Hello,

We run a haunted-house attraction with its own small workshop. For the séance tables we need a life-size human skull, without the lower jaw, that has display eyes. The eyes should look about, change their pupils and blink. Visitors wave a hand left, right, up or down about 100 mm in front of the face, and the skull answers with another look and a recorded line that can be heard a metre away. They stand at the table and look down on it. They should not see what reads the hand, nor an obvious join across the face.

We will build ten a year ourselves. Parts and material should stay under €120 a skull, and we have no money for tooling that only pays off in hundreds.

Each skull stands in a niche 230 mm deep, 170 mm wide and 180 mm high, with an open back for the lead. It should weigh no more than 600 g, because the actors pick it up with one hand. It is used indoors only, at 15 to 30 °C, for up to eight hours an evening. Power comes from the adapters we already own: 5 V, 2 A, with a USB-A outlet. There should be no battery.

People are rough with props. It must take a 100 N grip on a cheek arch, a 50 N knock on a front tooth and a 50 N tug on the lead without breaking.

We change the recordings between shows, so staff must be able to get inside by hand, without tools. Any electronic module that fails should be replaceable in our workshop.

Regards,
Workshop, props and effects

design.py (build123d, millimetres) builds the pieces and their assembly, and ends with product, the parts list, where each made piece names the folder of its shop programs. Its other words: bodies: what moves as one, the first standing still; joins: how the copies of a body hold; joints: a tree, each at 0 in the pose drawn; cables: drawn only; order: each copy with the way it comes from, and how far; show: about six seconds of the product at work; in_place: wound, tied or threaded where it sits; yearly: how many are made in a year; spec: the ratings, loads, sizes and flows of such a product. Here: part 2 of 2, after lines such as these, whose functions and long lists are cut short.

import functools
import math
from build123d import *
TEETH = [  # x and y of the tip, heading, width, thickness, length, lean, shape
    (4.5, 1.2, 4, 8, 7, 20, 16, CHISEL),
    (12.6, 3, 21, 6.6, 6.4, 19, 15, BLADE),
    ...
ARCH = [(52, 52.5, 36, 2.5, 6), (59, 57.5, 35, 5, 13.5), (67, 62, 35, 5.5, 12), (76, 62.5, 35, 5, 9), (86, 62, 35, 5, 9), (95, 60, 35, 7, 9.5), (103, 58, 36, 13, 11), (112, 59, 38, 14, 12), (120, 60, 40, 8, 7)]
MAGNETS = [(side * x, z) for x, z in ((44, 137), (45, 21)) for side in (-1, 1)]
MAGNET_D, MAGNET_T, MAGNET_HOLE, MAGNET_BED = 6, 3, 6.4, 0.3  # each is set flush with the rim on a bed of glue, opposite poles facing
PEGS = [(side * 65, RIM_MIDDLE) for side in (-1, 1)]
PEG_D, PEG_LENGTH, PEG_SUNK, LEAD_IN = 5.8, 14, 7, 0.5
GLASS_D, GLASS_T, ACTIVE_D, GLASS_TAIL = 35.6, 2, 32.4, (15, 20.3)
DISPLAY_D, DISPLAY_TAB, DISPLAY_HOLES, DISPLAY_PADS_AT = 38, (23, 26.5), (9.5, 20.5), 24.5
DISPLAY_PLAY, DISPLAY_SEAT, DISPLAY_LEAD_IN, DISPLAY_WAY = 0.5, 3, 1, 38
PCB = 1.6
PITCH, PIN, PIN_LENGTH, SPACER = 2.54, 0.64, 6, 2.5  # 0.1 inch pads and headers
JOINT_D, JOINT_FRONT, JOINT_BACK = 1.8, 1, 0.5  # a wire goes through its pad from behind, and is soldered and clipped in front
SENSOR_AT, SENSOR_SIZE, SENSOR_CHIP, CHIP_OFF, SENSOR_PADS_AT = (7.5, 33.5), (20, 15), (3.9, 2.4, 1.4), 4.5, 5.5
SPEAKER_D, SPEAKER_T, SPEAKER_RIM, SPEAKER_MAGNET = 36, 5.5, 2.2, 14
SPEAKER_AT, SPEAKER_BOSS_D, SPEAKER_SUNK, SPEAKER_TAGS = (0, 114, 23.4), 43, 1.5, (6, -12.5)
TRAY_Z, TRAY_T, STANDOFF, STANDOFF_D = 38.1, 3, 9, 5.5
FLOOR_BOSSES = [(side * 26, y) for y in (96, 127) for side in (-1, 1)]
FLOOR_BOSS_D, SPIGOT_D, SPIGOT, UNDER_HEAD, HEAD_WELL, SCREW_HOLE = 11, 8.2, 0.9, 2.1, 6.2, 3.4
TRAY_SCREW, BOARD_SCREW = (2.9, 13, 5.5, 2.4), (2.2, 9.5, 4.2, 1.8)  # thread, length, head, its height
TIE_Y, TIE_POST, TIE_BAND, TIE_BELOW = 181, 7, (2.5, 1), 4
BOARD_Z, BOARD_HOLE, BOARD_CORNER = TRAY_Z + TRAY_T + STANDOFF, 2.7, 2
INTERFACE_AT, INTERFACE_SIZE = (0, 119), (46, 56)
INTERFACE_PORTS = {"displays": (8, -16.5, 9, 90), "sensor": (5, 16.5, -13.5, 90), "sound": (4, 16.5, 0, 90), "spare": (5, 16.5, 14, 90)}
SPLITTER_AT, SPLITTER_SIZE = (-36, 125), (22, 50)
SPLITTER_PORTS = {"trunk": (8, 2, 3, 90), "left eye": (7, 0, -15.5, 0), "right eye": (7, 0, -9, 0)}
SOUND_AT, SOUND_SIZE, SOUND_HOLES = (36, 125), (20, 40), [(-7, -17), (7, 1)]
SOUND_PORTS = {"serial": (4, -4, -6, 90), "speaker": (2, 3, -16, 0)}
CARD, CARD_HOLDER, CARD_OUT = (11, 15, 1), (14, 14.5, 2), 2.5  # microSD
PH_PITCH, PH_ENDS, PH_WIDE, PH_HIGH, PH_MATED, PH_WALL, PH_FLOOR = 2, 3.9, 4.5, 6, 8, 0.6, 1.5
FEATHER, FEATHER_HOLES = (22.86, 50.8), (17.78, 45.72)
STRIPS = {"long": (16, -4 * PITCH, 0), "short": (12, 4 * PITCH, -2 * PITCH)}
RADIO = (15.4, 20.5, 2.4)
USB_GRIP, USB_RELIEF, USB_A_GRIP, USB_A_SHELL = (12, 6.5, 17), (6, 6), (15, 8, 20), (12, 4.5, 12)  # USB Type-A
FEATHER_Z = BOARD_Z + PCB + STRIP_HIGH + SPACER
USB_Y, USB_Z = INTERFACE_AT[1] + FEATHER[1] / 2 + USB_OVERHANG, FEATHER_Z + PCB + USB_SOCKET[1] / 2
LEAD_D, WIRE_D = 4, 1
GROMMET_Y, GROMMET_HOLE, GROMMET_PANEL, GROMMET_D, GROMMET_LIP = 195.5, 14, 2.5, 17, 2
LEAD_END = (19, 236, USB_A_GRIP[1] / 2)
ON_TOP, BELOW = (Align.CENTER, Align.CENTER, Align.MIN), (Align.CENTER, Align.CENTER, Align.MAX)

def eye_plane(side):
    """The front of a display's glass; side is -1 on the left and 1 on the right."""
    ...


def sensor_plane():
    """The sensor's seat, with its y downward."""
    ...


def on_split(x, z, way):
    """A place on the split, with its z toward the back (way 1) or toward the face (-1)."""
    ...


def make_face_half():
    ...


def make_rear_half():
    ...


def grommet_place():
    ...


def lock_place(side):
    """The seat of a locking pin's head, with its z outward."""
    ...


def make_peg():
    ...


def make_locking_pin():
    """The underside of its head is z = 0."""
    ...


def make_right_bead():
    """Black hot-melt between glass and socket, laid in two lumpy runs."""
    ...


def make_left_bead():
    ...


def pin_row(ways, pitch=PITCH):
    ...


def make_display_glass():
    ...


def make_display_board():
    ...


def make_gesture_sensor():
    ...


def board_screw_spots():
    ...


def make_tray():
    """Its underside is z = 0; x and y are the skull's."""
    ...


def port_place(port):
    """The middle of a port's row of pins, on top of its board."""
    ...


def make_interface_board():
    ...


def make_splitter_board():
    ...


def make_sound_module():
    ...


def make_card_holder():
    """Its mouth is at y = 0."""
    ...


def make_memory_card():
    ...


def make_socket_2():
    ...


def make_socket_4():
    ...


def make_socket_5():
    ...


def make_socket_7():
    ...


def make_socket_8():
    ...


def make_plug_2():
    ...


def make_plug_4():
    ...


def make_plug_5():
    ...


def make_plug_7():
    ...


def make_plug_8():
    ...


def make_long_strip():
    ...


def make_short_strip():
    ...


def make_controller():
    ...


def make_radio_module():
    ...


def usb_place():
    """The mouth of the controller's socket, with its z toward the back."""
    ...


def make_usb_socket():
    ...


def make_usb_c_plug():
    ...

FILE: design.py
def make_usb_a_plug():
    """The lead leaves it at z = 0."""
    with BuildPart() as plug:
        with BuildSketch(Plane.XY.offset(USB_RELIEF[1])):
            RectangleRounded(*USB_A_GRIP[:2], 2)
        extrude(amount=USB_A_GRIP[2])
        Cylinder(USB_RELIEF[0] / 2, USB_RELIEF[1], align=ON_TOP)
    return plug.part


def make_usb_a_shell():
    with BuildPart() as shell:
        Box(*USB_A_SHELL, align=ON_TOP)
        offset(amount=-0.3, openings=shell.faces().sort_by(Axis.Z)[-1])
    return shell.part


def make_speaker():
    """The cone faces down."""
    rim, magnet = SPEAKER_D / 2, SPEAKER_MAGNET / 2
    with BuildPart() as speaker:
        with BuildSketch(Plane.XZ):
            Polygon((0, 1.2), (magnet - 2, 2), (rim - 2, 0.6), (rim - 2, 0), (rim, 0), (rim, SPEAKER_RIM), (rim - 2, SPEAKER_RIM), (magnet, 3.6), (magnet, SPEAKER_T), (0, SPEAKER_T), align=None)
        revolve(axis=Axis.Z)
        with Locations((0, SPEAKER_TAGS[1], SPEAKER_RIM)), pin_row(2, SPEAKER_TAGS[0]):
            Box(3, 3, 1.5, align=ON_TOP)
    return speaker.part


def make_grommet():
    with BuildPart() as grommet:
        with Locations((0, 0, -GROMMET_LIP), (0, 0, GROMMET_PANEL)):
            Cylinder(GROMMET_D / 2, GROMMET_LIP, align=ON_TOP)
        fillet(grommet.edges().group_by(Axis.Z)[0] + grommet.edges().group_by(Axis.Z)[-1], 1.5)
        Cylinder(GROMMET_HOLE / 2, GROMMET_PANEL, align=ON_TOP)
        Hole(LEAD_D / 2)
    return grommet.part


def make_cable_tie():
    """Round the lead, which runs along y through the origin, and through the post under it."""
    top, band = -LEAD_D / 2, TIE_BAND[1]
    with BuildPart() as tie:
        with BuildSketch(Plane.XZ, mode=Mode.PRIVATE) as inside:
            with Locations((0, top)):
                Rectangle(TIE_POST, TIE_BELOW, align=(Align.CENTER, Align.MAX))
            Polygon((-TIE_POST / 2, top), (TIE_POST / 2, top), (LEAD_D / 3, LEAD_D / 2), (-LEAD_D / 3, LEAD_D / 2), align=None)
        with BuildSketch(Plane.XZ):
            add(offset(inside.sketch_local, band, mode=Mode.PRIVATE))
            with Locations((TIE_POST / 2, top - TIE_BELOW / 2)):
                Rectangle(4, 4.5, align=(Align.MIN, Align.CENTER))
            add(inside.sketch_local, mode=Mode.SUBTRACT)
        extrude(amount=TIE_BAND[0] / 2, both=True)
    return tie.part


def make_magnet():
    with BuildPart() as magnet:
        Cylinder(MAGNET_D / 2, MAGNET_T, align=ON_TOP)
        chamfer(magnet.edges().filter_by(GeomType.CIRCLE), 0.2)
    return magnet.part


def tapping_screw(thread, length, head, high):
    with BuildPart() as screw:
        with BuildSketch(Plane.XZ):
            Polygon((0, -length), (0.1 * thread, -length), (thread / 2, 0.8 * thread - length), (thread / 2, 0), (head / 2, 0), (head / 2, 0.58 * high), (head / 3, high), (0, high), align=None)
        revolve(axis=Axis.Z)
        with Locations(Pos(Z=high), Pos(Z=high) * Rot(Z=90)):
            Box(head / 2, thread / 5, high / 2, align=BELOW, mode=Mode.SUBTRACT)
    return screw.part


def make_tray_screw():
    return tapping_screw(*TRAY_SCREW)


def make_board_screw():
    return tapping_screw(*BOARD_SCREW)


# ================================================================ places
LEFT_EYE, RIGHT_EYE, SENSOR = eye_plane(-1).location, eye_plane(1).location, sensor_plane().location
INTERFACE, SPLITTER, SOUND = (Pos(*at, BOARD_Z) for at in (INTERFACE_AT, SPLITTER_AT, SOUND_AT))
CONTROLLER = Pos(*INTERFACE_AT, FEATHER_Z)
PORTS = {name: board * port_place(port) for board, ports in ((INTERFACE, INTERFACE_PORTS), (SPLITTER, SPLITTER_PORTS), (SOUND, SOUND_PORTS)) for name, port in ports.items()}
STRIP_PLACES = {name: INTERFACE * port_place((*strip, 90)) for name, strip in STRIPS.items()}
DISPLAY_PADS = [eye * Pos(0, DISPLAY_PADS_AT, -GLASS_T - PCB) for eye in (LEFT_EYE, RIGHT_EYE)]
SENSOR_PADS = SENSOR * Pos(0, SENSOR_PADS_AT, -PCB)
CARD_MOUTH = SOUND * Pos(0, SOUND_SIZE[1] / 2, PCB)
USB_A = Plane(LEAD_END, x_dir=(0, 1, 0), z_dir=(-1, 0, 0)).location

if __name__ == "__main__":
    glass, display, magnet, peg, locking_pin = make_display_glass(), make_display_board(), make_magnet(), make_peg(), make_locking_pin()
    socket_4, socket_5, socket_7, socket_8, plug_4, plug_7, plug_8 = make_socket_4(), make_socket_5(), make_socket_7(), make_socket_8(), make_plug_4(), make_plug_7(), make_plug_8()
    tray_screw, board_screw = make_tray_screw(), make_board_screw()
    assembly = Compound(children=[
        Location() * make_face_half(),  # Face half-1
        Location() * make_rear_half(),  # Rear half-1
        *[on_split(x, z, 1) * Pos(Z=-PEG_SUNK) * peg for x, z in PEGS],  # Peg
        *[lock_place(side) * locking_pin for side in (-1, 1)],  # Locking pin
        *[on_split(x, z, way) * magnet for way in (-1, 1) for x, z in MAGNETS],  # Magnet
        *[eye * glass for eye in (LEFT_EYE, RIGHT_EYE)],  # Display glass
        *[eye * display for eye in (LEFT_EYE, RIGHT_EYE)],  # Display board
        LEFT_EYE * make_left_bead(),  # Left bead-1
        RIGHT_EYE * make_right_bead(),  # Right bead-1
        SENSOR * make_gesture_sensor(),  # Gesture sensor-1
        Pos(SPEAKER_AT) * make_speaker(),  # Speaker-1
        Pos(Z=TRAY_Z) * make_tray(),  # Tray-1
        *[Pos(x, y, TRAY_Z - UNDER_HEAD) * Rot(X=180) * tray_screw for x, y in FLOOR_BOSSES],  # Tray screw
        INTERFACE * make_interface_board(),  # Interface board-1
        SPLITTER * make_splitter_board(),  # Splitter board-1
        SOUND * make_sound_module(),  # Sound module-1
        CARD_MOUTH * make_card_holder(),  # Card holder-1
        CARD_MOUTH * Pos(0, CARD_OUT, CARD_HOLDER[2] / 2) * make_memory_card(),  # Memory card-1
        *[Pos(x, y, BOARD_Z + PCB) * board_screw for x, y in board_screw_spots()],  # Board screw
        STRIP_PLACES["long"] * make_long_strip(),  # Long strip-1
        STRIP_PLACES["short"] * make_short_strip(),  # Short strip-1
        CONTROLLER * make_controller(),  # Controller-1
        CONTROLLER * Pos(0, (RADIO[1] - FEATHER[1]) / 2 + 4, PCB) * make_radio_module(),  # Radio module-1
        usb_place() * make_usb_socket(),  # USB socket-1
        PORTS["speaker"] * make_socket_2(),  # Socket 2-1
        *[PORTS[name] * socket_4 for name in ("sound", "serial")],  # Socket 4
        *[PORTS[name] * socket_5 for name in ("sensor", "spare")],  # Socket 5
        *[PORTS[name] * socket_7 for name in ("left eye", "right eye")],  # Socket 7
        *[PORTS[name] * socket_8 for name in ("displays", "trunk")],  # Socket 8
        PORTS["speaker"] * make_plug_2(),  # Plug 2-1
        *[PORTS[name] * plug_4 for name in ("sound", "serial")],  # Plug 4
        PORTS["sensor"] * make_plug_5(),  # Plug 5-1
        *[PORTS[name] * plug_7 for name in ("left eye", "right eye")],  # Plug 7
        *[PORTS[name] * plug_8 for name in ("displays", "trunk")],  # Plug 8
        usb_place() * make_usb_c_plug(),  # USB C plug-1
        Pos(0, TIE_Y, USB_Z) * make_cable_tie(),  # Cable tie-1
        grommet_place() * make_grommet(),  # Grommet-1
        USB_A * make_usb_a_plug(),  # USB A plug-1
        USB_A * Pos(Z=USB_RELIEF[1] + USB_A_GRIP[2]) * make_usb_a_shell(),  # USB A shell-1
    ])


# ================================================================ leads and product
def spot(place, point, way):
    """A cable's point and direction, given on a piece that stands at place."""
    plane = Plane(place)
    at = plane.from_local_coords(point)
    return ["skull", list(at), list(plane.from_local_coords(Vector(point) + Vector(way)) - at)]


def pins(ways, pitch):
    return [(k - (ways - 1) / 2) * pitch for k in range(ways)]


def from_pads(pads, ways):
    """The wires' ends on the solder joints behind a module."""
    return [spot(pads, (x, 0, -JOINT_BACK), (0, 0, -1)) for x in pins(ways, PITCH)]


def at_port(name, ways, way):
    """The wires' ends on a port's plug: way is 1 where they leave it, -1 where they arrive."""
    return [spot(PORTS[name], (x, 0, PH_MATED), (0, 0, way)) for x in pins(ways, PH_PITCH)]


def across(middle, way, ways, spread):
    """The wires of a lead side by side on their way."""
    return [spot(Pos(middle), tuple(Vector(spread) * k), way) for k in pins(ways, 1.2 * WIRE_D)]


def lead(colours, *stations):
    return [{"d": WIRE_D, "finish": f"{colour} plastic", "through": list(through)} for colour, *through in zip(colours, *stations)]


def arc_between(first, second, colours):
    """A short lead that stands in a bow between two ports side by side."""
    starts, ends = at_port(first, len(colours), 1), at_port(second, len(colours), -1)
    tops = [spot(Pos((Vector(a[1]) + Vector(b[1])) / 2), (0, 0, math.dist(a[1], b[1]) / 2), tuple((Vector(b[1]) - Vector(a[1])).normalized())) for a, b in zip(starts, ends)]
    return lead(colours, starts, tops, ends)


DISPLAY_WIRES = ["red", "black", "orange", "yellow", "green", "blue", "white"]  # 3.3 V, ground, clock, data, data/command, select, reset
MODULE_WIRES = ["black", "red", "white", "yellow"]  # ground, supply, two signals
BONE = "#d9c7ae plastic"
BLINK = 0.32
DISPLAY = "round 1.28 inch TFT display module GC9A01, 240 x 240, LED backlight, 3.3 V 40 mA, without pin header"
FEATHER_BOARD = "ESP32-S3 controller module, Feather size, USB-C 5 V in, regulator 3.3 V 600 mA"
MP3 = "serial MP3 module with microSD slot and bridge amplifier, 5 V 450 mA, 700 mA peak, 3.3 V logic"
HOT_MELT = {"bought": "black hot-melt glue (EVA resin), laid molten from an 11 mm stick", "finish": "#0a0a0d plastic", "material": "EVA resin", "grams": 2.5}
copies = lambda name, count: [f"{name}-{k + 1}" for k in range(count)]
put = lambda names, way, travel: {"put": names, "from": list(way), "travel": travel}
UP, DOWN, BACK = (0, 0, 1), (0, 0, -1), (0, 1, 0)
behind = lambda side: tuple(-eye_plane(side).z_dir)
SOLDERED = {"Interface board-1": ["Long strip-1", "Short strip-1", "Socket 8-1", "Socket 5-1", "Socket 4-1", "Socket 5-2"],
            "Splitter board-1": ["Socket 8-2", "Socket 7-1", "Socket 7-2"],
            "Sound module-1": ["Socket 4-2", "Socket 2-1"]}
MATED = {"Plug 2-1": "Socket 2-1", "Plug 4-1": "Socket 4-1", "Plug 4-2": "Socket 4-2", "Plug 5-1": "Socket 5-1", "Plug 7-1": "Socket 7-1", "Plug 7-2": "Socket 7-2",
         "Plug 8-1": "Socket 8-1", "Plug 8-2": "Socket 8-2", "USB C plug-1": "USB socket-1", "Memory card-1": "Card holder-1"}

product = {
    "name": "Skull with display eyes",
    "yearly": 10,
    "pieces": {
        "Face half": {"folder": "face_half", "material": "PLA", "finish": BONE},
        "Rear half": {"folder": "rear_half", "material": "PLA", "finish": BONE},
        "Peg": {"folder": "peg", "material": "PLA", "finish": BONE},
        "Locking pin": {"folder": "locking_pin", "material": "PLA", "finish": BONE},
        "Tray": {"folder": "tray", "material": "PLA", "finish": "dark grey plastic"},
        "Interface board": {"folder": "interface_board", "material": "FR4", "finish": "green plastic"},
        "Splitter board": {"folder": "splitter_board", "material": "FR4", "finish": "green plastic"},
        "Magnet": {"bought": "MAGNET 6x3"},
        "Display glass": {"bought": DISPLAY, "finish": "#050608 plastic", "material": "glass", "grams": 4},
        "Display board": {"bought": DISPLAY, "finish": "#12387a plastic", "material": "FR4", "grams": 6},
        "Left bead": HOT_MELT,
        "Right bead": HOT_MELT,
        "Gesture sensor": {"bought": "APDS-9960 gesture and proximity sensor module, I2C, 3.3 V 15 mA, without pin header", "finish": "#3a1f66 plastic", "material": "FR4", "grams": 2},
        "Controller": {"bought": FEATHER_BOARD, "finish": "black plastic", "material": "FR4", "grams": 6},
        "Radio module": {"bought": FEATHER_BOARD, "finish": "nickel", "material": "nickel silver", "grams": 1.5},
        "USB socket": {"bought": FEATHER_BOARD, "finish": "nickel", "material": "stainless steel 304", "grams": 0.6},
        "Sound module": {"bought": MP3, "finish": "#12387a plastic", "material": "FR4", "grams": 4},
        "Card holder": {"bought": MP3, "finish": "nickel", "material": "stainless steel 304", "grams": 0.6},
        "Memory card": {"bought": "microSD card", "finish": "black plastic", "material": "PC", "grams": 0.3},
        "Speaker": {"bought": "loudspeaker 36 mm, 8 ohm 2 W", "finish": "zinc steel", "material": "steel DC01", "grams": 10},
        "Long strip": {"bought": "socket strip 1 x 16, 2.54 mm, 3 A a contact", "finish": "black plastic", "material": "PBT-GF30", "grams": 1.2},
        "Short strip": {"bought": "socket strip 1 x 12, 2.54 mm, 3 A a contact", "finish": "black plastic", "material": "PBT-GF30", "grams": 0.9},
        **{f"Socket {ways}": {"bought": f"JST B{ways}B-PH-K socket, 2 A", "finish": "#f0ebdc plastic", "material": "PA6", "grams": ways / 16} for ways in (2, 4, 5, 7, 8)},
        **{f"Plug {ways}": {"bought": f"JST PHR-{ways} keyed plug with crimp contacts, 2 A", "finish": "white plastic", "material": "PA6", "grams": ways / 16} for ways in (2, 4, 5, 7, 8)},
        "USB C plug": {"bought": "USB-C plug of a moulded lead, 5 V 2 A", "finish": "black plastic", "material": "PVC", "grams": 3},
        "USB A plug": {"bought": "USB-A plug of a moulded lead, for a 5 V 2 A adapter", "finish": "black plastic", "material": "PVC", "grams": 4},
        "USB A shell": {"bought": "USB-A plug of a moulded lead, for a 5 V 2 A adapter", "finish": "nickel", "material": "steel DC01", "grams": 1},
        "Grommet": {"bought": "rubber membrane grommet for a 14 hole in a 2.5 wall, pierced and slit for the lead", "finish": "black rubber", "material": "rubber", "grams": 1.3},
        "Cable tie": {"bought": "cable tie 2.5 x 100", "finish": "white plastic", "material": "PA6", "grams": 0.2},
        "Tray screw": {"bought": "TAPPING 2.9x13"},
        "Board screw": {"bought": "TAPPING 2.2x9.5"},
    },
    "bodies": {"skull": ["Face half-1"]},
    "joins": [
        # displays and sensor lie on their seats and are hot-glued round the edge from behind, with a dab over each lead's joints; alcohol frees them
        *[[name, "Face half-1", "glue"] for name in (*copies("Peg", 2), *copies("Magnet", 4), *copies("Display board", 2), "Left bead-1", "Right bead-1", "Gesture sensor-1", "Speaker-1")],
        *[[f"Magnet-{k + 4}", "Rear half-1", "glue"] for k in range(1, 5)],
        *[[f"Magnet-{k + 4}", f"Magnet-{k}", "magnet"] for k in range(1, 5)],
        # a light push fit, pulled out by finger and thumb
        *[[f"Locking pin-{k}", f"Peg-{k}", "press"] for k in (1, 2)],
        ["Left bead-1", "Display glass-1", "glue"], ["Right bead-1", "Display glass-2", "glue"],
        *[[socket, board, "solder"] for board, sockets in SOLDERED.items() for socket in sockets],
        # plugs, pins and the card are held by spring contacts and pull out by hand
        *[[plug, socket, "press"] for plug, socket in MATED.items()],
        ["Controller-1", "Long strip-1", "press"], ["Controller-1", "Short strip-1", "press"],
        ["Cable tie-1", "Tray-1", "tie"], ["Grommet-1", "Rear half-1", "snap"],
    ],
    "joints": [],  # no motor and no axis; once the locking pins are out, the rear half pulls off its pegs against the magnets for service
    # 5 V rail: USB adapter, 2 A, limited there; 0.65 A at full volume, 1.25 A at the worst peak. Pulling the plug stops the skull.
    #   By the USB lead to the controller, and from its USB pin to the interface board and
    #   the sound module, 450 mA, 700 mA peak: serial on GPIO 39 and 40, by a 4-wire lead; its amplifier gives the speaker 1.6 W at most by 2 wires
    # 3.3 V of the controller: its own regulator, 600 mA, feeds nothing else; 100 mA, 340 mA if the radio sends; 0.17 W of heat
    # 3.3 V rail: the interface board's regulator, 1 A; 95 mA, 195 mA peak; 0.16 W of heat. It feeds the spare port and
    #   each display, 40 mA: SPI by the 8-wire trunk, the splitter and a 7-wire lead; selects GPIO 14 and 21, data/command 9, reset 6
    #   the gesture sensor, 15 mA, 115 mA while its LED flashes: I2C on GPIO 42 and 41, by a 4-wire lead
    # The leads of displays, sensor and speaker are soldered on and tested at the bench; each ends in a keyed plug on the tray.
    "cables": [
        *lead(DISPLAY_WIRES, from_pads(DISPLAY_PADS[0], 7), across((-26, 92, 81), (-0.5, 1, -0.3), 7, (1, 0, 0)), at_port("left eye", 7, -1)),
        *lead(DISPLAY_WIRES, from_pads(DISPLAY_PADS[1], 7), across((-8, 90, 91), (-1, 1, 0.1), 7, (0.8, 0.6, 0)), across((-33, 112, 80), (-0.4, 0.5, -1), 7, (1, 0, 0)), at_port("right eye", 7, -1)),
        *arc_between("displays", "trunk", [*DISPLAY_WIRES, "purple"]),
        *lead(MODULE_WIRES, from_pads(SENSOR_PADS, 4), across((8, 46, 38), (0.1, 1, 0.8), 4, (-1, 0, 0)), across((14, 80, 65), (0.3, 1, 0.5), 4, (-1, 0, 0)),
              across((17, 98, 71), (0, 1, -0.4), 4, (-0.7, 0.4, 0.6)), at_port("sensor", 5, -1)),
        *arc_between("sound", "serial", MODULE_WIRES),
        *lead(["black", "red"], [spot(Pos(SPEAKER_AT), (x, SPEAKER_TAGS[1], SPEAKER_RIM + 1.5), (0, -1, 0.6)) for x in pins(2, SPEAKER_TAGS[0])],
              across((10, 88, 34.5), (0.7, -1, 0.3), 2, (0.7, 0.7, 0)), across((22, 81, 46), (0.6, 0, 1), 2, (1, 0, 0)), across((35, 98, 70), (0.3, 1, 0.2), 2, (1, 0, 0)), at_port("speaker", 2, -1)),
        {"d": LEAD_D, "finish": "black rubber", "through": [
            spot(usb_place(), (0, 0, USB_GRIP[2] + USB_RELIEF[1]), UP), spot(grommet_place(), (0, 0, -GROMMET_LIP), UP), spot(grommet_place(), (0, 0, GROMMET_PANEL + GROMMET_LIP), UP),
            spot(Pos(18, 226, 46), (0, 0, 0), (1, 0.4, -1)), spot(Pos(42, 234, 18), (0, 0, 0), (-0.1, 0.1, -1)), spot(USB_A, (0, 0, 0), UP)]},
    ],
    "order": [
        {"put": ["Face half-1"]},
        put([*copies("Peg", 2), *copies("Magnet", 4)], BACK, 20),
        *[step for k, side, bead in ((1, -1, "Left bead-1"), (2, 1, "Right bead-1")) for step in (
            {"put": [f"Display glass-{k}", f"Display board-{k}"], "path": [list(Vector(behind(side)) * (DISPLAY_WAY - 10)), [-side * 14, 14, 8], [0, 10, 20], [0, 70, 0]]},
            {"put": [bead], "in_place": "poured"})],
        {"put": ["Gesture sensor-1"], "path": [[0, 5, 0], [0, 30, 24], [0, 90, 20]]},
        {"put": ["Speaker-1"], "path": [[0, 0, 20], [0, 50, 0]]},
        {"group": "boards", "steps": [
            {"put": ["Tray-1"]},
            *[step for board, sockets in SOLDERED.items() for step in (
                {"group": board, "steps": [{"put": [board] + ["Card holder-1"] * (board == "Sound module-1")}, put(sockets, UP, 15)]}, put([f"@{board}"], UP, 30))],
            put(copies("Board screw", len(board_screw_spots())), UP, 25),
            put(["Controller-1", "Radio module-1", "USB socket-1"], UP, 20),
            put(["Memory card-1"], BACK, 45),
            put(["Plug 8-1", "Plug 8-2", "Plug 4-1", "Plug 4-2"], UP, 20)]},
        {"put": ["@boards"], "path": [[0, 0, 4], [0, 60, 0]]},
        put(copies("Tray screw", len(FLOOR_BOSSES)), DOWN, 50),
        {"put": ["Plug 7-1", "Plug 7-2", "Plug 5-1", "Plug 2-1"], "path": [[0, 0, 25], [0, 60, 0]]},
        # the lead is one moulding: its USB-C end is first passed through the rear half's hole, and the slit grommet is closed round it;
        {"put": ["USB C plug-1"], "path": [[0, 8, 0], [0, 0, 15], [0, 40, 0]]},
        {"put": ["Cable tie-1"], "in_place": "tied"},
        {"group": "back", "steps": [{"put": ["Rear half-1"]}, put(copies("Magnet", 8)[4:], (0, -1, 0), 10), put(["Grommet-1"], BACK, 15)]},
        put(["@back"], BACK, 70),
        put(["Locking pin-1"], (-1, 0, 0), 20),
        put(["Locking pin-2"], (1, 0, 0), 20),
        put(["USB A plug-1", "USB A shell-1"], UP, 20),
    ],
    "show": [{"light": light, "seconds": seconds} for light, seconds in ((True, 1.5), (False, BLINK), (True, 3), (False, BLINK), (True, 1))],
    "spec": {
        "grams": 525,
        "volts": 5,
        "watts": 3.2,  # at full volume
        "loads": [  # a hand's grip on a cheek arch, a knock on the slimmest tooth, and a tug on the lead
            {"on": "Face half-1", "newtons": 100, "way": [-1, 0, 0], "at": [ARCH[3][1] + ARCH[3][3] / 2, ARCH[3][0], ARCH[3][2]]},
            {"on": "Face half-1", "newtons": 50, "way": [0, 1, 0], "at": [*TEETH[1][:2], 2]},
            {"on": "Tray-1", "newtons": 50, "way": [0, 1, 0], "at": [0, TIE_Y, USB_Z - LEAD_D / 2]}],
    },
}
